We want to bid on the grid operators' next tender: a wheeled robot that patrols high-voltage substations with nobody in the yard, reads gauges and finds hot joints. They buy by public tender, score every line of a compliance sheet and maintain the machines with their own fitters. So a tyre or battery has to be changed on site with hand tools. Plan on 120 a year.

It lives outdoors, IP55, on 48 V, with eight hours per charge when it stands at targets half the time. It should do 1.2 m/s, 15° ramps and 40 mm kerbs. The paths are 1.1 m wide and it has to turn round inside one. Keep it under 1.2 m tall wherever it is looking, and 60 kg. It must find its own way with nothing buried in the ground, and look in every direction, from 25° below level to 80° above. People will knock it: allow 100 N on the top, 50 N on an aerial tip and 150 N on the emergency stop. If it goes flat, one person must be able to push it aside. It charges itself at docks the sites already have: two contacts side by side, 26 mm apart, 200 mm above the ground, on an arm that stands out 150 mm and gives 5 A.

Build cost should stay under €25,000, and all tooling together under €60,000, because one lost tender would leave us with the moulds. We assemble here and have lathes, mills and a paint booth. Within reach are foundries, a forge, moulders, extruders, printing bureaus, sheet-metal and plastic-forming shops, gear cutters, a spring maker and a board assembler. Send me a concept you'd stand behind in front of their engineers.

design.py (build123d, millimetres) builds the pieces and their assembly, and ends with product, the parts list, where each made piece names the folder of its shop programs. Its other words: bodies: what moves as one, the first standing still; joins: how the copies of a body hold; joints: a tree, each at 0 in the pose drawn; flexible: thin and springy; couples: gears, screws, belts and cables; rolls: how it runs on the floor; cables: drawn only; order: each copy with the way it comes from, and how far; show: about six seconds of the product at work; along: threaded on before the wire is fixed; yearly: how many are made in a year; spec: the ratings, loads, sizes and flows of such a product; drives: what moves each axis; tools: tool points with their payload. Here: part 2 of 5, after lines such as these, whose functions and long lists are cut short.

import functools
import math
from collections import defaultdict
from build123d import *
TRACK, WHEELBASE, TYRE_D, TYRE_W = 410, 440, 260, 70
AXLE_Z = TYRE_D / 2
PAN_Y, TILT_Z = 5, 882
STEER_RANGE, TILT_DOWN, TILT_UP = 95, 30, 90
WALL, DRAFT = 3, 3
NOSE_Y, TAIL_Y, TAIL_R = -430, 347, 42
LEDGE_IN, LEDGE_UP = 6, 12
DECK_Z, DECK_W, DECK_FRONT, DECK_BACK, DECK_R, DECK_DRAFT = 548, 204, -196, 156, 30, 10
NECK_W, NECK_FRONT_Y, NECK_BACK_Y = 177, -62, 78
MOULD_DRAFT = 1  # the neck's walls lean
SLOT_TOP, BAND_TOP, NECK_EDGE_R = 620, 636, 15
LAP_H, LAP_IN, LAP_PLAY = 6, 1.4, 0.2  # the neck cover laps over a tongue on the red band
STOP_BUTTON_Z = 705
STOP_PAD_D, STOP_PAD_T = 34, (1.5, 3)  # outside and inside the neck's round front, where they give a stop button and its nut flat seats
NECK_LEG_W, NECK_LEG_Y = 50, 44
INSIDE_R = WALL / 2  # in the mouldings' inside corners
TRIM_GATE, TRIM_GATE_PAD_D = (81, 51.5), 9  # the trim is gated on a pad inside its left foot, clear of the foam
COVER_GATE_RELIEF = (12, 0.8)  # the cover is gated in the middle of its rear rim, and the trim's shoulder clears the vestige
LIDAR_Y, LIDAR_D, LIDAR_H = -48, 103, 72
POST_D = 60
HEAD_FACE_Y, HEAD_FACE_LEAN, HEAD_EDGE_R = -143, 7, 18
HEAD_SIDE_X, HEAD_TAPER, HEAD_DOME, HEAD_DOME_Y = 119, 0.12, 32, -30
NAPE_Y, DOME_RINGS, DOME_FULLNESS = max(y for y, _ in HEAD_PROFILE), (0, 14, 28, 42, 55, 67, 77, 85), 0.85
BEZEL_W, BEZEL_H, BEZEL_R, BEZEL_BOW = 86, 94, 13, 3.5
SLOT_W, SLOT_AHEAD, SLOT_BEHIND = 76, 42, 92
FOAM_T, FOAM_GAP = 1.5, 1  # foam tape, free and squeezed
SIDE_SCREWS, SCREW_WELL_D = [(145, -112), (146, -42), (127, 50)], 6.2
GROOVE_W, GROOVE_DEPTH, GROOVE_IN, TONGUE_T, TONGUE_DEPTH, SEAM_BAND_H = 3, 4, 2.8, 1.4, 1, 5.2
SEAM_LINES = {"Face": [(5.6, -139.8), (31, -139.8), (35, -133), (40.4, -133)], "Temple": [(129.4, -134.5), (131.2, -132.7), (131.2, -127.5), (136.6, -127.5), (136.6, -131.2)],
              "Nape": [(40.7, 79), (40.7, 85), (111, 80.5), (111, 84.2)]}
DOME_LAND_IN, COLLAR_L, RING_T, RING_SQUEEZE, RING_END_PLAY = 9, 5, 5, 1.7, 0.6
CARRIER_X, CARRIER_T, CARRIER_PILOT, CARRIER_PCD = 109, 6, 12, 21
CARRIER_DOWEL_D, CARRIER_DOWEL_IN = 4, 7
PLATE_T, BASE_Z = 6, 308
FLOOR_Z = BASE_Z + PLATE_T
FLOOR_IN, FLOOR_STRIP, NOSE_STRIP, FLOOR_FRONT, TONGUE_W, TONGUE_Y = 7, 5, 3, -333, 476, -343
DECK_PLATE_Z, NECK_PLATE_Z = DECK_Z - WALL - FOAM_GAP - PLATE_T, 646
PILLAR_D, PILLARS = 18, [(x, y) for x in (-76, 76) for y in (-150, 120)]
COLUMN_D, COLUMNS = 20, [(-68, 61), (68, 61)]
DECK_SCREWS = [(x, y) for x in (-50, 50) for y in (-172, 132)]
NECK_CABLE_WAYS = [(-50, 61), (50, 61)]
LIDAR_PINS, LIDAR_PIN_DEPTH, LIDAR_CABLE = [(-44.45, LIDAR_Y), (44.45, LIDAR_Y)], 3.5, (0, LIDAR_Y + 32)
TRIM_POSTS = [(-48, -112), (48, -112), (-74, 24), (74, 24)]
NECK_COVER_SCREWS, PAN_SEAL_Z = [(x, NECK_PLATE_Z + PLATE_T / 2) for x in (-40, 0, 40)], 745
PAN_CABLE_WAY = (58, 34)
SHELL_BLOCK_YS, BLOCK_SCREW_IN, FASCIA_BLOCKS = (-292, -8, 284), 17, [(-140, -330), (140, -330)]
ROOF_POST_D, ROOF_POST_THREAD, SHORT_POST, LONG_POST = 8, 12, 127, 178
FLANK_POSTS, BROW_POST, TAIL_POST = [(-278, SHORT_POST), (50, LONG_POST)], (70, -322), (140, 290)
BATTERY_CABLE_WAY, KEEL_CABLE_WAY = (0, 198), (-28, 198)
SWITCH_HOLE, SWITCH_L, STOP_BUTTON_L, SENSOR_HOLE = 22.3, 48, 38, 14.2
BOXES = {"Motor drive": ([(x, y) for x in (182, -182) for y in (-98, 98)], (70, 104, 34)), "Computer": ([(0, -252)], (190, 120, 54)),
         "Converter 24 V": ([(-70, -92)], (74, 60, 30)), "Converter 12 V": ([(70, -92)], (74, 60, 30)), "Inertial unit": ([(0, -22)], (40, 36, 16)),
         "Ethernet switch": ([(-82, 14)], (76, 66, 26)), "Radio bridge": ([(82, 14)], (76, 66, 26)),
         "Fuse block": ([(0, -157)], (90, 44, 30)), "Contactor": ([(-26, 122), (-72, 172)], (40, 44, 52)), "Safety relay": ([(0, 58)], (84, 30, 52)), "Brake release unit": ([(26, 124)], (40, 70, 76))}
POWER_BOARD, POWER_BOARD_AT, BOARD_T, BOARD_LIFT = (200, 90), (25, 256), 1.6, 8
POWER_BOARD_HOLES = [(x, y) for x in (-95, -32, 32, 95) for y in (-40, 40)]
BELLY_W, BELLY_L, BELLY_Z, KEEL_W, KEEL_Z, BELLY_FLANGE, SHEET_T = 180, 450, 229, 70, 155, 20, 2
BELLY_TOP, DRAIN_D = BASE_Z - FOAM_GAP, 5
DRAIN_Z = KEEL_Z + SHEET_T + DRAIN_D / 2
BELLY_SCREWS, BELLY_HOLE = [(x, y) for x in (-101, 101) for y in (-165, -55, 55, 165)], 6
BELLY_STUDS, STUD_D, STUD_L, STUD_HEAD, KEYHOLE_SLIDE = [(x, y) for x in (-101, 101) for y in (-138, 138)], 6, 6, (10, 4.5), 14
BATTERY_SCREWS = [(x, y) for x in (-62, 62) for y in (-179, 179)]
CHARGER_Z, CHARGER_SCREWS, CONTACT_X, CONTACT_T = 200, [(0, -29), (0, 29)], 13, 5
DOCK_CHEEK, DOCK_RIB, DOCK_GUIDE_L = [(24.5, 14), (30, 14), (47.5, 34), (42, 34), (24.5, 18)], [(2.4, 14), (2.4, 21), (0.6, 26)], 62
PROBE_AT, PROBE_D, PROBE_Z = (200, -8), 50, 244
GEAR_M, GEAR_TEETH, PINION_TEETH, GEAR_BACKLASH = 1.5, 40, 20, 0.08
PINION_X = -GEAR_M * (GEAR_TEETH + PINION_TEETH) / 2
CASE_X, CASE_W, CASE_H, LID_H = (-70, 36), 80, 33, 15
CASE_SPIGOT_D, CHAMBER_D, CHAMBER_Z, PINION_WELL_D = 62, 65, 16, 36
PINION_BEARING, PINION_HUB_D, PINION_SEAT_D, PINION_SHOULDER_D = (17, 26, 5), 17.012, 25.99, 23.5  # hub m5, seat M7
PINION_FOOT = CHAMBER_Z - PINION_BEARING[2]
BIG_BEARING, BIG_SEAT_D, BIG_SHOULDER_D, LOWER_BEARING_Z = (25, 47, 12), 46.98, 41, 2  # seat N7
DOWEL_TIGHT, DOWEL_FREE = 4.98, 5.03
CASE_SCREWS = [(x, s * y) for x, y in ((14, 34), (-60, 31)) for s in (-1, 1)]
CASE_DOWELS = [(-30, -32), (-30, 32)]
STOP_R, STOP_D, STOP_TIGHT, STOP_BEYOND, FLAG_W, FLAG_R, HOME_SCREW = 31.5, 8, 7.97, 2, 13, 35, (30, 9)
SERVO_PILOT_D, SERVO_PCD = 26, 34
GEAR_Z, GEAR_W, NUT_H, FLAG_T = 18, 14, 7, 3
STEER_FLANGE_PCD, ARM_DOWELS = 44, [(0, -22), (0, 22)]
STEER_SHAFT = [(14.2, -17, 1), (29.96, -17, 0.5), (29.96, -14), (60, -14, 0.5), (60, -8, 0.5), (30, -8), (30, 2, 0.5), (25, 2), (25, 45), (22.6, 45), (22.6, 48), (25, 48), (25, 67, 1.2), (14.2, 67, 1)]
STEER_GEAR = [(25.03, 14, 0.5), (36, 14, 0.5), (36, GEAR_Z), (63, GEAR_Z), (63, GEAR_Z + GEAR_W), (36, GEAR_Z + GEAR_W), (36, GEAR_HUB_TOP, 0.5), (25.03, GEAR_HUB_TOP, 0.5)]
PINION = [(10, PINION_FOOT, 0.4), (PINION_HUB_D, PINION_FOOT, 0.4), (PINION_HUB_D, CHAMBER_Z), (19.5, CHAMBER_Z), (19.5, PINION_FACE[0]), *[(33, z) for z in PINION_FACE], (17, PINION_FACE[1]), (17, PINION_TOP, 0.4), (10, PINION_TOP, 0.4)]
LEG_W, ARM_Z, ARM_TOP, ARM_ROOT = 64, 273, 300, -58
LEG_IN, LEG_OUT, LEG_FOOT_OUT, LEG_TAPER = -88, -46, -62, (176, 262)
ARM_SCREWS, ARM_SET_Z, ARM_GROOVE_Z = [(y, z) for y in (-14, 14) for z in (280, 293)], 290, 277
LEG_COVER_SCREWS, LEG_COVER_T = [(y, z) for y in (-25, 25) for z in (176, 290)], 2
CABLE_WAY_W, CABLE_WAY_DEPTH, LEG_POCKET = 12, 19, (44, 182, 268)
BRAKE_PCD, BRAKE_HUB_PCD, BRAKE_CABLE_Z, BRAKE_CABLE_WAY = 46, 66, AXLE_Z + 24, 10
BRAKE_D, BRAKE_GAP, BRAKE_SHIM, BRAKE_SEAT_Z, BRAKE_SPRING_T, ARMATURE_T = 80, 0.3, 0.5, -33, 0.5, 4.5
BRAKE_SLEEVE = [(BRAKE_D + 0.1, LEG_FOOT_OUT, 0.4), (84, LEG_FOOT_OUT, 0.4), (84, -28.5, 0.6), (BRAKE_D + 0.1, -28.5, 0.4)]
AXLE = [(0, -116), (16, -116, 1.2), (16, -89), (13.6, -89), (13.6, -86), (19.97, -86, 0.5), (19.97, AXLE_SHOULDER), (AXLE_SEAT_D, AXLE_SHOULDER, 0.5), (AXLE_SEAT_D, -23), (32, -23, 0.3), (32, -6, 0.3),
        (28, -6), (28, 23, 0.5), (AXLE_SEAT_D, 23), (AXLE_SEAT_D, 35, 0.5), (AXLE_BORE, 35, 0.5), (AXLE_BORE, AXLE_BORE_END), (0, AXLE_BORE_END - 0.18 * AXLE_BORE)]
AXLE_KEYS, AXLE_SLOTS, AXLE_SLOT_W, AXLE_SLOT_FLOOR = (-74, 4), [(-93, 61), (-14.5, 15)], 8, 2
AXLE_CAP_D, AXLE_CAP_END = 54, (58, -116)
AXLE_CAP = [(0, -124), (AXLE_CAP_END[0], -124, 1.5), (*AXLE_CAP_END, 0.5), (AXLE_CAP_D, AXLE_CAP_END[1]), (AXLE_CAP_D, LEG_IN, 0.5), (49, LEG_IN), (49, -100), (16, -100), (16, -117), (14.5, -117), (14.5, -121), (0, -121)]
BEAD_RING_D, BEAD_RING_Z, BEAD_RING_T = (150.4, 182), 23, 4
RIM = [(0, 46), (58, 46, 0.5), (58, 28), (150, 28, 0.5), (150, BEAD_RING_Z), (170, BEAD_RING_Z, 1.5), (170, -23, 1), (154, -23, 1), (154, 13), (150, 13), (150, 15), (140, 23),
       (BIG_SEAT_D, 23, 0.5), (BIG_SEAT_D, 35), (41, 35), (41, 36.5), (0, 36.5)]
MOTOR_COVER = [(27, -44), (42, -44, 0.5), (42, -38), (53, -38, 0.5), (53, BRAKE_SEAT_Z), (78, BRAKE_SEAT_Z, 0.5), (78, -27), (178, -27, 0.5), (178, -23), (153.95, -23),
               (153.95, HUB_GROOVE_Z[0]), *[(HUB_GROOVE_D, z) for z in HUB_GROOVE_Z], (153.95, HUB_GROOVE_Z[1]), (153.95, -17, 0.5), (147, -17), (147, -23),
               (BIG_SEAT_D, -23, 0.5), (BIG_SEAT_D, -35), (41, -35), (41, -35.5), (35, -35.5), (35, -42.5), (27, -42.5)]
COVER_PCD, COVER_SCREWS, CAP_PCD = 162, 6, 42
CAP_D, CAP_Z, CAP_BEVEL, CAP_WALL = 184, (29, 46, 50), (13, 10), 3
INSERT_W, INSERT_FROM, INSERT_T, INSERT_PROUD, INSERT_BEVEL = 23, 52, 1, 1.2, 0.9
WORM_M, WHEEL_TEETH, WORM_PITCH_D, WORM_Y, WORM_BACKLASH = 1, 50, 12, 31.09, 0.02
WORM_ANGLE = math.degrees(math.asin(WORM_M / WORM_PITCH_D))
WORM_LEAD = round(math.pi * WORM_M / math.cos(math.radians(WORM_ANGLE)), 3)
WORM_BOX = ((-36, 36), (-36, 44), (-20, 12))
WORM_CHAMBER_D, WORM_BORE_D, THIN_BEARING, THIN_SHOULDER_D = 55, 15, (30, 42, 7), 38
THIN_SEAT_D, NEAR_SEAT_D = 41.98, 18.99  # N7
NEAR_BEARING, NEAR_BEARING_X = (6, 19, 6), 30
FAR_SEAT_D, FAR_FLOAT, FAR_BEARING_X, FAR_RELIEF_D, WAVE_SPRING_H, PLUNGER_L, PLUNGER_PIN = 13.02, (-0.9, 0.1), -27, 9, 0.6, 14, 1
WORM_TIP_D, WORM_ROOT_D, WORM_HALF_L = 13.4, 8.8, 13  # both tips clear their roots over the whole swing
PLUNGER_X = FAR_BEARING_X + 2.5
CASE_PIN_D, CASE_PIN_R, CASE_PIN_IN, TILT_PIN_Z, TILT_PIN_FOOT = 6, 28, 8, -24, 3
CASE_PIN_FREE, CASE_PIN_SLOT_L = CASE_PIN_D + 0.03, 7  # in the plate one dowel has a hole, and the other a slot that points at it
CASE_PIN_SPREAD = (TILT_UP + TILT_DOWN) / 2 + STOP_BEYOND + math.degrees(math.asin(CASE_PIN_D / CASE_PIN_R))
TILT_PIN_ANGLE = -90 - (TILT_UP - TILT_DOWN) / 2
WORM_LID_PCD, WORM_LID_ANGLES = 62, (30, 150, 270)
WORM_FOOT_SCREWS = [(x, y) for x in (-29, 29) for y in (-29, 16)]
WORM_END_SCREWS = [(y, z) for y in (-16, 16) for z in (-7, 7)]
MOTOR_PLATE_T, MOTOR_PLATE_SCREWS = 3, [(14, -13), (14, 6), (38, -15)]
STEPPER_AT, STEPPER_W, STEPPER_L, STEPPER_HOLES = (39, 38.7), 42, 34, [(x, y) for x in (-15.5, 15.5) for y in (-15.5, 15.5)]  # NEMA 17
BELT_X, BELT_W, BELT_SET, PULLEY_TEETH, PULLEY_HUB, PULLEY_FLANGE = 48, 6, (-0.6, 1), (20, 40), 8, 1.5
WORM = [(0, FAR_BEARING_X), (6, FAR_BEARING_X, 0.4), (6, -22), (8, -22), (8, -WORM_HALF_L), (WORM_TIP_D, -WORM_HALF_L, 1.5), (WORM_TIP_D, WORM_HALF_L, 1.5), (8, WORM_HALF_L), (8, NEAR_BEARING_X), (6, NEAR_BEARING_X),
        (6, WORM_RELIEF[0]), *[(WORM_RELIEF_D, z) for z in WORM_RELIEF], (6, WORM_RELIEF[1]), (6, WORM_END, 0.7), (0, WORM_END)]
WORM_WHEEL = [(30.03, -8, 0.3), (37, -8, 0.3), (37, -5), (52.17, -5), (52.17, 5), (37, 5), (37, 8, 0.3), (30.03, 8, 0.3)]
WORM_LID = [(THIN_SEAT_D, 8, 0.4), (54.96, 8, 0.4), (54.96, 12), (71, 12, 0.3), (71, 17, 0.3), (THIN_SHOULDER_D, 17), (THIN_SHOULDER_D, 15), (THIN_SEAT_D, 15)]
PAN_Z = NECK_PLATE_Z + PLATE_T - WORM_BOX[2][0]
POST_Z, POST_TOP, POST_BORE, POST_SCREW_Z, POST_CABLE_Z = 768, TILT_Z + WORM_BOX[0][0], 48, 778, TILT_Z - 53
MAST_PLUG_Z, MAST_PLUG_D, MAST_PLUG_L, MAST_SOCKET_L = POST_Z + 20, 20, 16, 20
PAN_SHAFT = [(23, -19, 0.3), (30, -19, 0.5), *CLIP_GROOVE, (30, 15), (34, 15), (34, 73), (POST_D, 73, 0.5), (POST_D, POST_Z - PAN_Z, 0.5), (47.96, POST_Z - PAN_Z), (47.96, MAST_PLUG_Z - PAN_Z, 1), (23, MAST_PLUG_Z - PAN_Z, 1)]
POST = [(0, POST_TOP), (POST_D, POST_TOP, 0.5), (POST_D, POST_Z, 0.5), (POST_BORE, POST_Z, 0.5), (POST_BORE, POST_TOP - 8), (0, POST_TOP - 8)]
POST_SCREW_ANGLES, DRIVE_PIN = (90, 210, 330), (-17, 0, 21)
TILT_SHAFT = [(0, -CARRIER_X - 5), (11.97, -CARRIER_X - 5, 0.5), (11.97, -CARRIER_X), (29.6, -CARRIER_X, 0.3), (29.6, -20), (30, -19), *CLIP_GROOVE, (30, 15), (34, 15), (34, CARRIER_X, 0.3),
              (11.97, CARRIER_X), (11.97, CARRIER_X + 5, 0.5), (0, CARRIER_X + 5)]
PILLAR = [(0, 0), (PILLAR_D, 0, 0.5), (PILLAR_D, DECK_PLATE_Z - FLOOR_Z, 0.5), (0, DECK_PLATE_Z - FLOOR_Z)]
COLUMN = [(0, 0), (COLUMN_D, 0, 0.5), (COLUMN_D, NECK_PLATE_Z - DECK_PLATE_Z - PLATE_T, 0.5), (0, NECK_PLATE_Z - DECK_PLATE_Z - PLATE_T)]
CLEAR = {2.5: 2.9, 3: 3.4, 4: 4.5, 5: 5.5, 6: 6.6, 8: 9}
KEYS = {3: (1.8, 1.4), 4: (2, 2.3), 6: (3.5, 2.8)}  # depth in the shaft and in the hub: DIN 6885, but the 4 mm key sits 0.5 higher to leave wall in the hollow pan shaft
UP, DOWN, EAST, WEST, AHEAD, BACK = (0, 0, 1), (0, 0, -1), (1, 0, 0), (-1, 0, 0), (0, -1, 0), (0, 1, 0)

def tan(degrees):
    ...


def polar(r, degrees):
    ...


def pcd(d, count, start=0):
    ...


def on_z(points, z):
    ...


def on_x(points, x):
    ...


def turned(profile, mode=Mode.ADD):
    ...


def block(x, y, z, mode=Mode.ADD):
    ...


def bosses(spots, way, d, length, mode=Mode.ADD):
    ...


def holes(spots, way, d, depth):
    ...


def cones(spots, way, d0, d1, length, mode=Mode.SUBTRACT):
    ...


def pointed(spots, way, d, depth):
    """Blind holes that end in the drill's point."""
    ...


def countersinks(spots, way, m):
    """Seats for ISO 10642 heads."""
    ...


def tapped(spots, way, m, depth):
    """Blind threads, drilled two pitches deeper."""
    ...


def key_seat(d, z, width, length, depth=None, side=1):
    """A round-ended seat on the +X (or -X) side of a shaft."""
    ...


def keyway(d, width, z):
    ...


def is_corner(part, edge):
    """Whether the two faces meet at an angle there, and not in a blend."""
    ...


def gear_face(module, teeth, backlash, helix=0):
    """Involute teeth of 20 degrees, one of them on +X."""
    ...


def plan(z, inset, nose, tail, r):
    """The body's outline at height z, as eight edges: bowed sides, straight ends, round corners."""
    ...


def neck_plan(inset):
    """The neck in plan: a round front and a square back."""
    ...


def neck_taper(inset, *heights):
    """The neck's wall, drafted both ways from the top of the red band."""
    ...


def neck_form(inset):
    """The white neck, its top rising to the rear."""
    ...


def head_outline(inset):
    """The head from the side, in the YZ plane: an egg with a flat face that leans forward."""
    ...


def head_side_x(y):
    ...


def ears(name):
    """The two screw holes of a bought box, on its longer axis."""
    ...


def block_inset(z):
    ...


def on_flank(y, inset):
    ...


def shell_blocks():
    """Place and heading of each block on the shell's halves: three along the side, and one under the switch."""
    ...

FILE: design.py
# for each kind of block under the roof: its places and headings, and the length of the post under each
ROOF_BLOCKS = {"Shell block": [(s * x, y, 90 - s * (90 - angle), post) for s in (1, -1) for y, post in FLANK_POSTS for x, _, angle in [on_flank(y, LEDGE_IN + block_inset(FLOOR_Z + post))]],
               **{piece: [(s * x, y, 0, post) for s in (1, -1)] for piece, (x, y), post in (("Brow block", BROW_POST, SHORT_POST), ("Tail block", TAIL_POST, LONG_POST))}}
ROOF_POSTS = [(x, y, post) for places in ROOF_BLOCKS.values() for x, y, _, post in places]


CORNERS = {"front left": (1, -1), "rear left": (1, 1), "front right": (-1, -1), "rear right": (-1, 1)}
at_corners = lambda points: [(sx * (TRACK / 2 + x), sy * WHEELBASE / 2 + sx * y) for sx, sy in CORNERS.values() for x, y in points]
BASE_THREADS = {3: [(POWER_BOARD_AT[0] + x, POWER_BOARD_AT[1] + y) for x, y in POWER_BOARD_HOLES],
                4: [(x + u, y + v) for name, (spots, _) in BOXES.items() for x, y in spots for u, v in ears(name)], 5: BELLY_SCREWS + BELLY_STUDS}
SLIP_RING_SCREWS, NECK_PLATE_IN, NECK_PLATE_BACK = [(x, PAN_Y + y) for x, y in pcd(35, 3, 90)], WALL + 1, NECK_BACK_Y - WALL - 0.35
CASE_PINS = [polar(CASE_PIN_R, -90 + s * CASE_PIN_SPREAD) for s in (-1, 1)]
NECK_HOLES, NECK_DOWELS = [(y, PAN_Y - x) for x, y in WORM_FOOT_SCREWS] + TRIM_POSTS, [(y, PAN_Y - x) for x, y in CASE_PINS]


def floor_plan(inset):
    """The body's plan behind the fascia."""
    return Face(Wire(plan(0, inset, NOSE_Y, TAIL_Y - inset, TAIL_R - inset))).split(Plane.XZ.offset(-FLOOR_FRONT), Keep.BOTTOM).face()


def make_base_plate():
    with BuildPart() as plate:
        with BuildSketch() as outline:
            add(floor_plan(FLOOR_IN))
            with Locations((0, TONGUE_Y)):
                Rectangle(TONGUE_W, 40, align=(Align.CENTER, Align.MIN))
            fillet(outline.vertices().group_by(Axis.Y)[0], 1)
        extrude(amount=PLATE_T, dir=UP)
        for m, spots in BASE_THREADS.items():
            holes(on_z(spots, 0), UP, m, PLATE_T)
        for d, spots in ((CASE_SPIGOT_D + 0.3, at_corners([(0, 0)])), (CLEAR[5], at_corners(CASE_SCREWS)), (CLEAR[8], PILLARS), (16.5, [PROBE_AT]), (20, [BATTERY_CABLE_WAY, KEEL_CABLE_WAY]),
                         (CLEAR[5], [*FASCIA_BLOCKS, *[b[:2] for b in shell_blocks() + ROOF_POSTS]])):
            holes(on_z(spots, 0), UP, d, PLATE_T)
    return plate.part


def deck_plan(inset):
    with BuildSketch() as outline:
        with Locations((0, (DECK_FRONT + DECK_BACK) / 2)):
            RectangleRounded(DECK_W - 2 * inset, DECK_BACK - DECK_FRONT - 2 * inset, DECK_R - inset)
    return outline.sketch


def make_deck_plate():
    with BuildPart() as plate:
        extrude(deck_plan(9), amount=PLATE_T)
        pointed(on_z(LIDAR_PINS, PLATE_T), DOWN, 4.2, LIDAR_PIN_DEPTH)
        for d, spots in ((4, DECK_SCREWS), (CLEAR[8], PILLARS + COLUMNS), (7, [(0, LIDAR_Y)]), (12, [LIDAR_CABLE, *NECK_CABLE_WAYS])):
            holes(on_z(spots, 0), UP, d, PLATE_T)
        countersinks(on_z(PILLARS, PLATE_T), DOWN, 8)
    return plate.part


def make_neck_plate():
    with BuildPart() as plate:
        with BuildSketch():  # the cover touches only the rear land, and its seal centres it on the pan shaft
            add(neck_plan(NECK_PLATE_IN))
            with Locations((0, NECK_PLATE_BACK)):
                Rectangle(2 * NECK_COVER_SCREWS[-1][0] + 20, 10, align=(Align.CENTER, Align.MAX))
            with Locations(NECK_DOWELS[1]):
                SlotOverall(CASE_PIN_SLOT_L, CASE_PIN_FREE, rotation=90, mode=Mode.SUBTRACT)
        extrude(amount=PLATE_T)
        tapped([(x, NECK_PLATE_BACK, PLATE_T / 2) for x, _ in NECK_COVER_SCREWS], AHEAD, 3, 8)
        for d, spots in ((3, SLIP_RING_SCREWS), (CLEAR[8], COLUMNS), (22.5, [(0, PAN_Y)]), (CLEAR[4], NECK_HOLES), (CASE_PIN_FREE, NECK_DOWELS[:1]), (12, [PAN_CABLE_WAY]), (60, [(0, -90)])):
            holes(on_z(spots, 0), UP, d, PLATE_T)
    return plate.part


def spacer_rod(profile, m=8, depth=18):
    with BuildPart() as rod:
        turned(profile)
        tapped([(0, 0, 0)], UP, m, depth)
        tapped([(0, 0, profile[-1][1])], DOWN, m, depth)
    return rod.part


def roof_post(length):
    return [(0, 0), (ROOF_POST_D, 0, 0.3), (ROOF_POST_D, length, 0.3), (0, length)]


def make_short_roof_post():
    return spacer_rod(roof_post(SHORT_POST), 4, ROOF_POST_THREAD)


def make_long_roof_post():
    return spacer_rod(roof_post(LONG_POST), 4, ROOF_POST_THREAD)


def make_pillar():
    return spacer_rod(PILLAR)


def make_neck_column():
    return spacer_rod(COLUMN)


# the middle of the belly's sheet, from the keel's seam to the flange
BELLY_LINE = [(0, KEEL_Z + SHEET_T / 2), *[((w - SHEET_T) / 2, z + SHEET_T / 2) for w, z in ((KEEL_W, KEEL_Z), (KEEL_W, BELLY_Z), (BELLY_W, BELLY_Z), (BELLY_W, BELLY_TOP - SHEET_T))],
              (BELLY_W / 2 + BELLY_FLANGE, BELLY_TOP - SHEET_T / 2)]


def keyholes(spots):
    with BuildSketch() as outline:
        with Locations(*spots):
            SlotCenterToCenter(2 * KEYHOLE_SLIDE, STUD_D + 1, rotation=90)
            with GridLocations(0, 2 * KEYHOLE_SLIDE, 1, 2):
                Circle(STUD_HEAD[0] / 2 + 0.5)
    return outline.sketch


def make_belly_side():
    with BuildPart() as belly:
        with BuildSketch(Plane.XZ):
            with BuildLine():
                FilletPolyline(*BELLY_LINE, radius=1.5 * SHEET_T)
            trace(line_width=SHEET_T)
        extrude(amount=BELLY_L / 2 - SHEET_T, both=True)
        holes(on_z(BELLY_SCREWS, BELLY_TOP), DOWN, BELLY_HOLE, SHEET_T)
        holes(on_z(BATTERY_SCREWS, BELLY_Z), UP, BELLY_HOLE, SHEET_T)
        with BuildSketch(Plane.XY.offset(BELLY_TOP)):
            add(keyholes(BELLY_STUDS))
        extrude(amount=-SHEET_T, mode=Mode.SUBTRACT)
    return belly.part


def belly_end(window):
    with BuildPart() as end:
        with BuildSketch() as outline:
            half = [(KEEL_W / 2, KEEL_Z), (KEEL_W / 2, BELLY_Z), (BELLY_W / 2, BELLY_Z), *[(BELLY_W / 2 + x, BELLY_TOP - z) for x, z in ((0, 8), (6, SHEET_T), (6, 0))]]
            Polygon(*half, *[(-x, z) for x, z in reversed(half)], align=None)
            fillet(outline.vertices().filter_by(lambda v: v.Y < BELLY_TOP - 3), 2 * SHEET_T)
            if window:
                with Locations((0, DRAIN_Z)):
                    Circle(DRAIN_D / 2, mode=Mode.SUBTRACT)
                with Locations((0, CHARGER_Z)):
                    RectangleRounded(48, 40, 4, mode=Mode.SUBTRACT)
                    with Locations(*CHARGER_SCREWS):
                        Circle(CLEAR[4] / 2, mode=Mode.SUBTRACT)
        extrude(amount=SHEET_T)
    return end.part


def make_belly_front():
    return belly_end(False)


def make_belly_back():
    return belly_end(True)


def make_charging_block():
    with BuildPart() as insulator:
        with BuildSketch():
            RectangleRounded(60, 74, 6)
        extrude(amount=14)
        with BuildSketch(Plane.XY.offset(14)):
            with Locations((-CONTACT_X, 0), (CONTACT_X, 0)):
                RectangleRounded(20.4, 46.4, 3.2)
        extrude(amount=-2, mode=Mode.SUBTRACT)
        with BuildSketch(Plane.XZ):  # the cheeks steer the dock's head to the middle, and the rib keeps a contact from bridging the plates
            Polygon(*DOCK_CHEEK, align=None)
            Polygon((0, DOCK_RIB[0][1]), *DOCK_RIB, (0, DOCK_RIB[-1][1]), align=None)
            mirror(about=Plane.YZ)
        extrude(amount=DOCK_GUIDE_L / 2, both=True)
        holes([(-CONTACT_X, 0, 0), (CONTACT_X, 0, 0)], UP, CLEAR[5], 14)
        holes(on_z(CHARGER_SCREWS, 0), UP, 5, 10)
    return insulator.part


def make_charging_plate():
    with BuildPart() as plate:
        with BuildSketch():
            RectangleRounded(20, 46, 3)
        extrude(amount=CONTACT_T)
        holes([(0, 0, 0)], UP, CLEAR[5], CONTACT_T)
        countersinks([(0, 0, CONTACT_T)], DOWN, 5)
    return plate.part


# ================================================================ steering unit
def case_outline():
    with BuildSketch() as outline:
        with Locations((sum(CASE_X) / 2, 0)):
            Rectangle(CASE_X[1] - CASE_X[0], CASE_W)
        fillet(outline.vertices().group_by(Axis.X)[-1], 24)
        fillet(outline.vertices().group_by(Axis.X)[0], 10)
    return outline.sketch


def make_steering_case():
    with BuildPart() as case:
        extrude(case_outline(), amount=CASE_H)
        turned([(0, 0), (CASE_SPIGOT_D, 0), (CASE_SPIGOT_D, -PLATE_T, 0.4), (0, -PLATE_T)])
        holes([(0, 0, CASE_H)], DOWN, CHAMBER_D, CASE_H - CHAMBER_Z)
        for d, z in ((PINION_WELL_D, CHAMBER_Z), (PINION_SEAT_D, PINION_FOOT), (PINION_SHOULDER_D, 0)):
            holes([(PINION_X, 0, CASE_H)], DOWN, d, CASE_H - z)
        cones([(PINION_X, 0, CHAMBER_Z)], DOWN, PINION_SEAT_D + 0.6, PINION_SEAT_D, 0.3)
        holes([(0, 0, 0)], UP, BIG_SHOULDER_D, CASE_H)
        holes([(0, 0, -PLATE_T)], UP, BIG_SEAT_D, PLATE_T + LOWER_BEARING_Z + BIG_BEARING[2])
        cones([(0, 0, -PLATE_T)], UP, BIG_SEAT_D + 0.8, BIG_SEAT_D, 0.4)
        tapped(on_z(CASE_SCREWS, 0), UP, 5, 12)
        tapped(on_z(CASE_SCREWS, CASE_H), DOWN, 5, 12)
        holes(on_z(CASE_DOWELS, CASE_H), DOWN, DOWEL_TIGHT, 9)
        holes(on_z(CASE_DOWELS, CASE_H), DOWN, 4.8, 10)
    return case.part


STOP_PINS = [polar(STOP_R, s * (STEER_RANGE + STOP_BEYOND + math.degrees(math.asin((FLAG_W + STOP_D) / 2 / STOP_R)))) for s in (-1, 1)]
SERVO_SCREWS = [(PINION_X + x, y) for x, y in pcd(SERVO_PCD, 4, 45)]


def make_steering_lid():
    with BuildPart() as lid:
        extrude(case_outline(), amount=LID_H)
        holes([(0, 0, 0)], UP, BIG_SHOULDER_D, LID_H)
        holes([(0, 0, LID_H)], DOWN, BIG_SEAT_D, BIG_BEARING[2])
        cones([(0, 0, LID_H)], DOWN, BIG_SEAT_D + 0.8, BIG_SEAT_D, 0.4)
        holes([(PINION_X, 0, 0)], UP, 19, LID_H)
        holes([(PINION_X, 0, LID_H)], DOWN, SERVO_PILOT_D, 3)
        holes(on_z(SERVO_SCREWS, 0), UP, CLEAR[4], LID_H)
        holes(on_z(SERVO_SCREWS, 0), UP, 8, 5)
        holes(on_z(CASE_SCREWS, 0), UP, CLEAR[5], LID_H)
        holes(on_z(CASE_DOWELS, 0), UP, DOWEL_FREE, LID_H)
        holes(on_z(STOP_PINS, 0), UP, STOP_TIGHT, LID_H)
        tapped([(*HOME_SCREW, LID_H)], DOWN, 3, 7)
    return lid.part


STEER_KEY_Z, FLAG_SLOT = GEAR_Z + GEAR_W / 2, (62, 22, 2.5)


def make_steering_shaft():
    with BuildPart() as shaft:
        turned(STEER_SHAFT)
        holes(on_z(pcd(STEER_FLANGE_PCD, 4, 45), -14), UP, 6, 6)
        holes(on_z(ARM_DOWELS, -14), UP, DOWEL_TIGHT, 6)
        key_seat(25, STEER_KEY_Z, 6, 16)
        key_seat(25, FLAG_SLOT[0], 6, *FLAG_SLOT[1:])
    return shaft.part


def spur_gear(profile, teeth, bore, key):
    with BuildPart() as gear:
        extrude(gear_face(GEAR_M, teeth, GEAR_BACKLASH), amount=50, dir=UP)
        turned([(d + 1 if d > GEAR_M * teeth else d, *rest) for d, *rest in profile], Mode.INTERSECT)
        keyway(bore, key, (0, 50))
    return gear.part


def make_steering_gear():
    return spur_gear(STEER_GEAR, GEAR_TEETH, 25, 6)


def make_steering_pinion():
    return spur_gear(PINION, PINION_TEETH, 10, 3)


def make_stop_flag():
    with BuildPart() as flag:
        with BuildSketch() as outline:
            Circle(19)
            RectangleRounded(FLAG_R, FLAG_W, 2, align=(Align.MIN, Align.CENTER))
            Circle(12.65, mode=Mode.SUBTRACT)
            with Locations((12.3, 0)):
                Rectangle(4, 5.7)
        extrude(amount=FLAG_T)
    return flag.part


# ================================================================ leg and wheel
def arm_outline():
    with BuildSketch(Plane.XY.offset(ARM_Z)) as outline:
        Circle(LEG_W / 2)
        Rectangle(-ARM_ROOT, LEG_W, align=(Align.MAX, Align.CENTER))
    return outline.sketch


def make_leg_arm():
    with BuildPart() as arm:
        extrude(arm_outline(), amount=ARM_TOP - ARM_Z)
        holes([(0, 0, ARM_TOP)], DOWN, 30, 4)
        with BuildSketch(Plane.XY.offset(ARM_TOP)):
            SlotCenterPoint((ARM_ROOT / 2, 0), (0, 0), CABLE_WAY_W)
        extrude(amount=ARM_GROOVE_Z - ARM_TOP, mode=Mode.SUBTRACT)
        holes(on_z(pcd(STEER_FLANGE_PCD, 4, 45), ARM_Z), UP, CLEAR[6], ARM_TOP - ARM_Z)
        holes(on_z(pcd(STEER_FLANGE_PCD, 4, 45), ARM_Z), UP, 11, 13)
        holes(on_z(ARM_DOWELS, ARM_Z), UP, DOWEL_FREE, ARM_TOP - ARM_Z)
        tapped(on_x(ARM_SCREWS, ARM_ROOT), EAST, 6, 14)
        for _, y in ARM_DOWELS:
            holes([(0, y, ARM_SET_Z)], (0, y, 0), 4, LEG_W / 2)
    return arm.part


BRAKE_SCREWS = [(y, AXLE_Z - x) for x, y in pcd(BRAKE_PCD, 3)]


def leg_outline():
    with BuildSketch(Plane.YZ) as outline:
        with Locations((0, AXLE_Z)):
            Circle(LEG_W / 2)
            Rectangle(LEG_W, ARM_TOP - AXLE_Z, align=(Align.CENTER, Align.MIN))
    return outline.sketch


def make_leg():
    with BuildPart() as leg:
        extrude(leg_outline(), amount=LEG_IN)
        with BuildSketch(Plane.XZ):
            Polygon((LEG_IN, 0), (LEG_FOOT_OUT, 0), (LEG_FOOT_OUT, LEG_TAPER[0]), (LEG_OUT, LEG_TAPER[1]), (LEG_OUT, ARM_Z), (ARM_ROOT, ARM_Z), (ARM_ROOT, ARM_TOP), (LEG_IN, ARM_TOP), align=None)
        extrude(amount=LEG_W, both=True, mode=Mode.INTERSECT)
        holes([(LEG_IN, 0, AXLE_Z)], EAST, 20, 30)
        block((LEG_IN, LEG_FOOT_OUT), (-3, 3), (AXLE_Z, AXLE_Z - 10 - KEYS[6][1]), Mode.SUBTRACT)
        with BuildSketch(Plane.YZ.offset(LEG_IN)):  # the cable's way
            SlotCenterPoint((0, (AXLE_Z + ARM_TOP) / 2), (0, ARM_TOP), CABLE_WAY_W)
            with Locations((0, sum(LEG_POCKET[1:]) / 2)):
                RectangleRounded(LEG_POCKET[0], LEG_POCKET[2] - LEG_POCKET[1], 6)
        extrude(amount=CABLE_WAY_DEPTH, mode=Mode.SUBTRACT)
        with BuildSketch(Plane.YZ.offset(LEG_IN)):
            SlotCenterPoint((0, ARM_TOP - 8), (0, ARM_TOP), CABLE_WAY_W)
        extrude(amount=ARM_ROOT - LEG_IN, mode=Mode.SUBTRACT)
        holes([(LEG_IN, 0, BRAKE_CABLE_Z)], EAST, BRAKE_CABLE_WAY, 30)
        holes(on_x(ARM_SCREWS, LEG_IN), EAST, CLEAR[6], 30)
        holes(on_x(ARM_SCREWS, LEG_IN), EAST, 11, 12)
        holes(on_x(BRAKE_SCREWS, LEG_IN), EAST, CLEAR[4], 30)
        holes(on_x(BRAKE_SCREWS, LEG_IN), EAST, 8, 12)
        tapped(on_x(LEG_COVER_SCREWS, LEG_IN), EAST, 4, 8)
    return leg.part


def make_leg_cover():
    with BuildPart() as cover:
        with BuildSketch():
            with Locations((0, AXLE_Z + 18)):
                RectangleRounded(LEG_W - 1, ARM_TOP - AXLE_Z - 18, 2, align=(Align.CENTER, Align.MIN))
            with Locations((0, AXLE_Z)):
                Circle(AXLE_CAP_D / 2 + 0.4, mode=Mode.SUBTRACT)
            with Locations(*LEG_COVER_SCREWS):
                Circle(CLEAR[4] / 2, mode=Mode.SUBTRACT)
        extrude(amount=LEG_COVER_T)
    return cover.part


def make_axle():
    with BuildPart() as axle:
        turned(AXLE)
        for d, z in zip((20, 28), AXLE_KEYS):
            key_seat(d, z, 6, 16)
        # The lead lies in the long slot while bearing, seal and leg pass over it. The bore is potted round the lead's sheath
        for z, length in AXLE_SLOTS:
            key_seat(34, z, AXLE_SLOT_W, length, 17 - AXLE_SLOT_FLOOR, -1)
    return axle.part


def make_axle_cap():
    with BuildPart() as cap:
        turned(AXLE_CAP)
    return cap.part


CAP_SCREWS = pcd(CAP_PCD, 3, 60)


def make_rim():
    with BuildPart() as rim:
        turned(RIM)
        tapped(on_z(pcd(COVER_PCD, COVER_SCREWS), -23), UP, 4, 10)
        tapped(on_z(pcd(COVER_PCD, COVER_SCREWS), BEAD_RING_Z), DOWN, 4, 10)
        tapped(on_z(CAP_SCREWS, 46), DOWN, 3, 7)
    return rim.part


def make_bead_ring():  # with the cap and this ring off, the tyre slides off a closed motor
    with BuildPart() as ring_plate:
        with BuildSketch():
            Circle(BEAD_RING_D[1] / 2)
            Circle(BEAD_RING_D[0] / 2, mode=Mode.SUBTRACT)
            with PolarLocations(COVER_PCD / 2, COVER_SCREWS):
                Circle(CLEAR[4] / 2, mode=Mode.SUBTRACT)
        extrude(amount=BEAD_RING_T)
    return ring_plate.part


def make_brake_sleeve():  # houses the brake's gap, and carries the V-ring that runs on the motor cover
    with BuildPart() as sleeve:
        turned(BRAKE_SLEEVE)
    return sleeve.part


SPRING_SCREWS, SPRING_RIVETS = pcd(BRAKE_HUB_PCD, 3), pcd(BRAKE_HUB_PCD, 3, 60)

def make_motor_cover():
    with BuildPart() as cover:
        turned(MOTOR_COVER)
        holes(on_z(pcd(COVER_PCD, COVER_SCREWS), -27), UP, CLEAR[4], 4)
        tapped(on_z(SPRING_SCREWS, BRAKE_SEAT_Z), UP, 3, 6.5)
        pointed(on_z(SPRING_RIVETS, BRAKE_SEAT_Z), UP, 6, 2)
    return cover.part


def cap_form(inset, rise=0):
    """The cap's dish, with its rounded bevel."""
    r, top, (across, down) = CAP_D / 2 - inset, CAP_Z[1] - inset + rise, (size - inset / 2 for size in CAP_BEVEL)
    with BuildPart() as dish:
        with BuildSketch(Plane.XZ):
            with BuildLine():
                Polyline((r - across, top), (0, top), (0, CAP_Z[0]), (r, CAP_Z[0]), knee := (r - (top - down - CAP_Z[0]) * tan(DRAFT), top - down))
                RadiusArc(knee, (r - across, top), inset - 30)
            make_face()
        revolve(axis=Axis.Z)
    return dish.part


def cap_insert_form(play, angle, rise=0):
    """One of the three patches that wrap over the cap's edge."""
    with BuildPart() as patch:
        with BuildSketch(Plane.XY.offset(CAP_Z[0] - 1).rotated((0, 0, angle))):
            with Locations((INSERT_FROM - play, 0)):
                RectangleRounded(60, INSERT_W + 2 * play, 4 + play, align=(Align.MIN, Align.CENTER))
        extrude(amount=22, taper=-1 if play else 0)
        add(cap_form(-5 * play, rise), mode=Mode.INTERSECT)
        add(cap_form(INSERT_T + play), mode=Mode.SUBTRACT)
    return patch.part


def make_wheel_cap():
    with BuildPart() as cap:
        add(cap_form(0))
        add(cap_form(CAP_WALL), mode=Mode.SUBTRACT)
        turned([(0, CAP_Z[1]), (66, CAP_Z[1]), (59, CAP_Z[2]), (0, CAP_Z[2])])
        cones([(0, 0, CAP_Z[1])], DOWN, 58.2, 58.6, 5)
        cones(on_z(CAP_SCREWS, CAP_Z[1]), UP, CLEAR[3] + 0.2, CLEAR[3], 4)
        countersinks(on_z(CAP_SCREWS, CAP_Z[2]), DOWN, 3)
        add([cap_insert_form(0.15, angle) for angle in (0, 120, 240)], mode=Mode.SUBTRACT)
    return cap.part


def make_cap_insert():
    with BuildPart() as insert:
        add(cap_insert_form(0, 180, INSERT_PROUD))
        top = insert.faces().sort_by(Axis.Z)[-1]
        crown = top.edges().sort_by(Axis.X)[0]
        slope = next(f for f in insert.faces() if f != top and crown in f.edges())
        chamfer([*top.edges().sort_by(Axis.X)[1:], *slope.edges().sort_by(Axis.X)[1:3]], INSERT_BEVEL)
        with BuildPart(mode=Mode.SUBTRACT):  # cored out to an even wall
            block((-CAP_D / 2 + 4, -INSERT_FROM - 2), (1.4 - INSERT_W / 2, INSERT_W / 2 - 1.4), (CAP_Z[0], CAP_Z[2]))
            add(cap_form(INSERT_T, INSERT_PROUD), mode=Mode.INTERSECT)
    return insert.part


# ================================================================ worm drive
WORM_LID_SCREWS = [polar(WORM_LID_PCD / 2, a) for a in WORM_LID_ANGLES]


def make_worm_case():
    (x0, x1), (_, y1), (z0, z1) = WORM_BOX
    with BuildPart() as case:
        block(*WORM_BOX)
        holes([(0, 0, z1)], DOWN, WORM_CHAMBER_D, z1 + 8)
        holes([(0, 0, z1)], DOWN, THIN_SEAT_D, z1 + 15)
        holes([(0, 0, z1)], DOWN, THIN_SHOULDER_D, z1 - z0)
        for d, x in ((NEAR_SEAT_D, NEAR_BEARING_X), (WORM_BORE_D, -21), (FAR_RELIEF_D, -29)):
            holes([(x1, WORM_Y, 0)], WEST, d, x1 - x)
        with BuildSketch(Plane.YZ.offset(FAR_BEARING_X - WAVE_SPRING_H)):
            SlotCenterPoint((WORM_Y + sum(FAR_FLOAT) / 2, 0), (WORM_Y + FAR_FLOAT[1], 0), FAR_SEAT_D)
        extrude(amount=10, mode=Mode.SUBTRACT)
        holes([(PLUNGER_X, y1, 0)], AHEAD, 6, y1 - WORM_Y)
        holes(on_z(CASE_PINS, z0), UP, CASE_PIN_D - 0.02, CASE_PIN_IN)
        holes(on_z(CASE_PINS, z0), UP, CASE_PIN_D - 0.2, CASE_PIN_IN + 1)
        tapped(on_z(WORM_LID_SCREWS, z1), DOWN, 3, 7)
        tapped(on_z(WORM_FOOT_SCREWS, z0), UP, 4, 7)
        tapped(on_x(WORM_END_SCREWS, x0), EAST, 4, 8)
        tapped(on_x(MOTOR_PLATE_SCREWS, x1), WEST, 3, 6)
    return case.part


def make_worm_lid():
    with BuildPart() as lid:
        turned(WORM_LID)
        holes(on_z(WORM_LID_SCREWS, 12), UP, CLEAR[3], 5)
        countersinks(on_z(WORM_LID_SCREWS, 17), DOWN, 3)
    return lid.part


WORM_GROOVE = WORM_LEAD / 2 + WORM_BACKLASH - (WORM_PITCH_D - WORM_ROOT_D) * tan(20)


def make_worm():
    with BuildPart() as worm:
        turned(WORM)
        start, r = -5.5 * WORM_LEAD, WORM_ROOT_D / 2
        gap = [(r + h, 0, start + s * (WORM_GROOVE / 2 + h * tan(20))) for h, s in ((0, -1), (2.6, -1), (2.6, 1), (0, 1))]
        turn = Solid.sweep(Face(Wire.make_polygon(gap)), Edge.make_helix(WORM_LEAD, WORM_LEAD, r, (0, 0, start)), is_frenet=True)
        for k in range(11):
            add(turn.transformed(offset=(0, 0, k * WORM_LEAD)), mode=Mode.SUBTRACT, clean=False)
    return worm.part


def make_worm_wheel():  # hobbed without a throat; its polished worm is run in 0.07 deep, to a line 3 long and 350 MPa at the rated torque, then washed and greased
    face, twist = gear_face(WORM_M, WHEEL_TEETH, WORM_BACKLASH, WORM_ANGLE), math.degrees(9 * tan(WORM_ANGLE) / (WORM_Y - WORM_PITCH_D / 2))
    with BuildPart() as wheel:
        add(Solid.make_loft([face.outer_wire().moved(Location((0, 0, 9 * s), (0, 0, s * twist))) for s in (-1, 1)], ruled=True))
        turned([(d + 1 if d > WHEEL_TEETH else d, *rest) for d, *rest in WORM_WHEEL], Mode.INTERSECT)
        keyway(30, 4, (-9, 9))
    return wheel.part


def make_motor_plate():
    (y, z), half = STEPPER_AT, STEPPER_W / 2
    with BuildPart() as plate:
        with BuildSketch() as outline:
            Polygon((8, WORM_BOX[2][0]), (WORM_BOX[1][1], WORM_BOX[2][0]), (y + half, z - half), (y + half, z + half), (y - half, z + half), (8, WORM_BOX[2][1]), align=None)
            fillet(outline.vertices(), 4)
            for d, spots in ((14, [(WORM_Y, 0)]), (CLEAR[3], MOTOR_PLATE_SCREWS)):
                with Locations(*spots):
                    Circle(d / 2, mode=Mode.SUBTRACT)
            along = (Vector(y, z) - Vector(WORM_Y, 0)).normalized()
            for d, spots in ((22.3, [(0, 0)]), (CLEAR[3], STEPPER_HOLES)):  # the motor slides to set the belt's tension
                for u, v in spots:
                    SlotCenterPoint(Vector(y + u, z + v) + along * sum(BELT_SET) / 2, Vector(y + u, z + v) + along * BELT_SET[1], d, mode=Mode.SUBTRACT)
        extrude(amount=MOTOR_PLATE_T)
    return plate.part


def make_pan_shaft():
    with BuildPart() as shaft:
        turned(PAN_SHAFT)
        key_seat(30, 0, 4, 12)
        holes([(0, 17, STEPPER_AT[1])], AHEAD, 4.1, 2.2)
        holes([DRIVE_PIN], EAST, 3, 8)
        for angle in POST_SCREW_ANGLES:
            tapped([(*polar(POST_BORE / 2, angle), POST_SCREW_Z - PAN_Z)], (*polar(-1, angle), 0), 4, 8)
    return shaft.part


def make_tilt_shaft():
    with BuildPart() as shaft:
        turned(TILT_SHAFT)
        key_seat(30, 0, 4, 12)
        holes([(0, 17, STEPPER_AT[1])], AHEAD, 4.1, 2.2)
        for way in (1, -1):
            tapped(on_z(pcd(CARRIER_PCD, 3), way * CARRIER_X), (0, 0, -way), 4, 10)
            pointed([(-CARRIER_PCD / 2, 0, way * CARRIER_X)], (0, 0, -way), CARRIER_DOWEL_D - 0.02, CARRIER_DOWEL_IN + 1)
        holes([(*polar(15, TILT_PIN_ANGLE), TILT_PIN_Z)], (*polar(-1, TILT_PIN_ANGLE), 0), CASE_PIN_D - 0.02, 30)
    return shaft.part


def make_post():
    with BuildPart() as post:
        turned(POST)
        holes([(-y, z, POST_TOP) for y, z in WORM_END_SCREWS], DOWN, CLEAR[4], 8)
        holes([(0, 0, POST_CABLE_Z)], AHEAD, 12, POST_D)
        for angle in POST_SCREW_ANGLES:
            spot, way = [(*polar(POST_D / 2, angle), POST_SCREW_Z)], (*polar(-1, angle), 0)
            holes(spot, way, CLEAR[4], 10)
            countersinks(spot, way, 4)
    return post.part


def make_plug_holder():
    """Holds the head's plug in the post, so that it mates as the head is set on the pan shaft."""
    floor, top = MAST_PLUG_Z + 8, POST_TOP - 8
    with BuildPart() as holder:
        turned([(MAST_PLUG_D + 0.2, floor), (POST_BORE - 0.3, floor), (POST_BORE - 0.3, top, 0.5), (POST_BORE - 4, top), (POST_BORE - 4, floor + 6), (MAST_PLUG_D + 0.2, floor + 6)])
        block((-7, 7), (-POST_BORE, 0), (POST_CABLE_Z - 8, top), Mode.SUBTRACT)
        holes([(-y, z, floor) for y, z in WORM_END_SCREWS], UP, 7.5, 6)
    return holder.part


def make_rotor_arm():
    """A fork on the slip ring's rotor. The pan shaft's pin turns it and slides in it, so the two need not be concentric."""
    with BuildPart() as arm:
        bosses([(0, 0, 0)], UP, 14, 8)
        block((-10, 0), (-4.5, 4.5), (0, 8))
        block((-10, -6.5), (-4.5, 4.5), (8, 24))
        block((-10, -6.5), (-1.7, 1.7), (14, 24), Mode.SUBTRACT)
        holes([(0, 0, 0)], UP, 8.1, 8)
    return arm.part


# ================================================================ neck
@functools.cache
def trim_form(inset):
    """The red band over the lidar, on its two legs."""
    foot, lean, gap = DECK_Z + FOAM_GAP - inset, (SLOT_TOP - DECK_Z + 10) * tan(MOULD_DRAFT), NECK_W / 2 - NECK_LEG_W + inset
    with BuildPart() as form:
        add(neck_taper(inset, foot, BAND_TOP))
        with BuildSketch(Plane.YZ) as slot:
            Polygon((-200, DECK_Z - 10), (NECK_LEG_Y + inset + lean, DECK_Z - 10), (NECK_LEG_Y + inset, SLOT_TOP + inset), (-200, SLOT_TOP + inset), align=None)
            fillet(slot.vertices().group_by(Axis.Y)[-1].sort_by(Axis.X)[-1], 7 + inset)
        extrude(amount=NECK_W, both=True, mode=Mode.SUBTRACT)
        with BuildSketch(Plane.XZ.offset(-NECK_BACK_Y - 5)) as window:
            Polygon((-gap - lean, DECK_Z - 10), (gap + lean, DECK_Z - 10), (gap, SLOT_TOP + inset - 1), (-gap, SLOT_TOP + inset - 1), align=None)
            fillet(window.vertices().group_by(Axis.Y)[-1], 7 + inset)
        extrude(amount=60, mode=Mode.SUBTRACT)
    return form.part


def make_slot_trim():
    floor = SLOT_TOP + WALL
    with BuildPart() as room:
        add(trim_form(WALL))
        fillet([e for e in room.edges() if DECK_Z < e.center().Z < BAND_TOP - 1 and is_corner(room.part, e)], INSIDE_R)
    with BuildPart() as trim:
        add(trim_form(0))
        add(neck_taper(LAP_IN + LAP_PLAY, BAND_TOP, BAND_TOP + LAP_H - 0.4))
        add(room.part, mode=Mode.SUBTRACT)
        add(Solid.make_loft([neck_plan(WALL - rise * tan(MOULD_DRAFT)).wire().translate((0, 0, BAND_TOP + rise)) for rise in (0, LAP_H)], ruled=True), mode=Mode.SUBTRACT)
        with BuildSketch(Plane.XY.offset(BAND_TOP)):
            with Locations((0, NECK_BACK_Y)):
                Rectangle(COVER_GATE_RELIEF[0], 2 * (LAP_IN + LAP_PLAY))
        extrude(amount=-COVER_GATE_RELIEF[1], taper=5, mode=Mode.SUBTRACT)
        cones([(*TRIM_GATE, DECK_Z + FOAM_GAP)], UP, TRIM_GATE_PAD_D, TRIM_GATE_PAD_D - 0.2, WALL, Mode.ADD)
        cones(on_z(TRIM_POSTS, floor), UP, 8.6, 8, NECK_PLATE_Z - floor, Mode.ADD)
        cones(on_z(TRIM_POSTS, NECK_PLATE_Z), DOWN, 2.9, 2.5, NECK_PLATE_Z - floor)
    return trim.part


NECK_BACK = Plane((0, NECK_BACK_Y - (STOP_BUTTON_Z - BAND_TOP) * tan(MOULD_DRAFT), STOP_BUTTON_Z), x_dir=EAST, z_dir=(0, 1, tan(MOULD_DRAFT)))
# the face of the outer stop pad
NECK_FRONT = Plane((0, NECK_FRONT_Y - NECK_W / 2 + (STOP_BUTTON_Z - BAND_TOP) * tan(MOULD_DRAFT) - STOP_PAD_T[0], STOP_BUTTON_Z), x_dir=EAST, z_dir=(0, -1, tan(MOULD_DRAFT)))


def make_neck_cover(drilled=True):
    with BuildPart() as boss:  # for the pan seal
        cones([(0, PAN_Y, PAN_SEAL_Z)], UP, 76.4, 77.4, 30, Mode.ADD)
        cones([(0, PAN_Y, PAN_SEAL_Z)], UP, 70.4, 69.4, 30)
        add(neck_form(1), mode=Mode.INTERSECT)
    with BuildPart() as cover:
        add(neck_form(0))
        add(neck_form(WALL), mode=Mode.SUBTRACT)
        add(neck_taper(LAP_IN, BAND_TOP, BAND_TOP + LAP_H), mode=Mode.SUBTRACT)
        add(boss.part)
        fillet(cover.edges(Select.NEW).sort_by(SortBy.LENGTH)[-1], INSIDE_R)
        holes([(0, PAN_Y, PAN_SEAL_Z)], UP, 72, 7)
        cones([(0, PAN_Y, PAN_SEAL_Z)], UP, POST_D + 2, POST_D + 1, 40)
        if drilled:
            holes([(x, NECK_BACK_Y, z) for x, z in NECK_COVER_SCREWS], AHEAD, CLEAR[3], 2 * WALL)
            for seat in (NECK_BACK, NECK_FRONT):
                holes([seat.origin], -seat.z_dir, SWITCH_HOLE, 2 * WALL)
    return cover.part


def make_outer_stop_pad():
    with BuildPart() as pad:
        bosses([NECK_FRONT.origin], -NECK_FRONT.z_dir, STOP_PAD_D, 5)
        add(neck_form(0), mode=Mode.SUBTRACT)
        holes([NECK_FRONT.origin], -NECK_FRONT.z_dir, SWITCH_HOLE, 5)
    return pad.part


def make_inner_stop_pad():
    seat = NECK_FRONT.offset(-sum(STOP_PAD_T) - WALL)
    with BuildPart() as pad:
        bosses([seat.origin], seat.z_dir, STOP_PAD_D, 5)
        add(neck_form(WALL), mode=Mode.INTERSECT)
        holes([seat.origin], seat.z_dir, SWITCH_HOLE, 5)
    return pad.part


# ================================================================ head
HEAD_FACE = Plane((0, HEAD_FACE_Y, 0), x_dir=EAST, z_dir=(0, -1, -tan(HEAD_FACE_LEAN)))


def slot_form(grow):
    """The room that the post sweeps as the head tilts."""
    radial = lambda angle: (0, *polar(1, angle - 90))
    with BuildPart() as room:
        with BuildSketch(Plane((0, 0, 0), x_dir=EAST, z_dir=radial(90 - SLOT_AHEAD))):
            with Locations((0, 110)):
                Rectangle(SLOT_W + 2 * grow, 120)
        revolve(axis=Axis.X, revolution_arc=SLOT_AHEAD + SLOT_BEHIND)
        for angle in (-SLOT_AHEAD, SLOT_BEHIND):
            bosses([Vector(radial(angle)) * 50], radial(angle), SLOT_W + 2 * grow - 0.1, 110)
    return room.part


def bezel_outline(grow):
    """An upright rectangle with bowed sides and round corners."""
    half_w, half_h = BEZEL_W / 2 + grow, BEZEL_H / 2 + grow
    corners = [(sx * (half_w - BEZEL_BOW), sz * (half_h - BEZEL_BOW)) for sx, sz in ((1, -1), (1, 1), (-1, 1), (-1, -1))]
    with BuildSketch() as outline:
        with BuildLine():
            for a, middle, b in zip(corners, ((half_w, 0), (0, half_h), (-half_w, 0), (0, -half_h)), corners[1:] + corners[:1]):
                ThreePointArc(a, middle, b)
        make_face()
        fillet(outline.vertices(), BEZEL_R + grow)
    return outline.sketch


def eye_prism(x, grow, back):
    with BuildPart() as prism:
        with BuildSketch(Plane.XZ.offset(-back)):
            with Locations((x, 0)):
                add(bezel_outline(grow))
        extrude(amount=40)
    return prism.part


def head_side_plane(way, grow):
    return Plane((way * (HEAD_SIDE_X + grow), 0, 0), z_dir=(-way, -HEAD_TAPER, 0))


def head_slice(inset, way, start, end, hollow=None):
    """The head's outline, between two planes beside its left (1) or right (-1) side seam."""
    with BuildPart() as piece:
        extrude(Face(head_outline(inset), [head_outline(hollow)] if hollow else []), amount=160, both=True)
        split(bisect_by=head_side_plane(way, end))
        split(bisect_by=head_side_plane(way, start), keep=Keep.BOTTOM)
    return piece.part


@functools.cache
def dome_wall_line():
    """The middle of the left dome's groove, from the front to the back."""
    front, back = ([Vector(head_side_x(y) + rise * HEAD_DOME, y) for size, rise in (polar(1, angle) for angle in DOME_RINGS) for y in [HEAD_DOME_Y + (end - HEAD_DOME_Y) * size ** DOME_FULLNESS]]
                   for end in (HEAD_FACE_Y, NAPE_Y))
    wall = Edge.make_spline(front + back[::-1])
    start, end = (wall.param_at_point(spots[1]) for spots in (front, back))
    return Edge.make_spline([wall @ t + (wall % t).rotate(Axis.Z, 90) * GROOVE_IN for t in (start + (end - start) * (1 - math.cos(math.pi * k / 24)) / 2 for k in range(25))])


def seam_strip(name, width, short=0):
    """A strip along a level seam on the head's left side. Each end runs out into the next seal."""
    with BuildSketch() as strip:
        with BuildLine():
            if name == "Dome":
                add(wall := dome_wall_line())
                for t, y, way in ((0, HEAD_FACE_Y, 1), (1, NAPE_Y, -1)):
                    onward = (wall % t) * -way
                    hook = JernArc(wall @ t, onward, 1.9, -way * onward.get_angle(Vector(0, way)))
                    Line(hook @ 1, ((hook @ 1).X, y + way * (DOME_LAND_IN + 0.5 - short)))
            else:
                FilletPolyline(*SEAM_LINES[name], radius=2)
        trace(line_width=width)
    return strip.sketch


def cut_at_seam(upper, strips, stops):
    """Leaves the upper or the lower shell. strips(width): its seams in plan. stops: the bosses that tapping screws draw tight from below."""
    if upper:
        with BuildPart() as waste:
            block((-200, 200), (-200, 200), (-100, FOAM_GAP))
            extrude(strips(TONGUE_T).translate((0, 0, FOAM_GAP)), amount=FOAM_GAP + TONGUE_DEPTH, dir=DOWN, mode=Mode.SUBTRACT)
            bosses(on_z(stops, 0), UP, 7, FOAM_GAP, Mode.SUBTRACT)
        add(waste.part, mode=Mode.SUBTRACT)
        holes(on_z(stops, 0), UP, 2.3, 12)
    else:
        split(bisect_by=Plane.XY, keep=Keep.BOTTOM)
        extrude(strips(GROOVE_W), amount=GROOVE_DEPTH, both=True, mode=Mode.SUBTRACT)
        holes(on_z(stops, 0), DOWN, 3.3, 8)
        holes(on_z(stops, -7), DOWN, SCREW_WELL_D, 80)


def grey_seams(width):
    left = Sketch([face for name in SEAM_LINES for face in seam_strip(name, width).faces()])
    return Sketch([*left.faces(), *left.mirror(Plane.YZ).faces()])
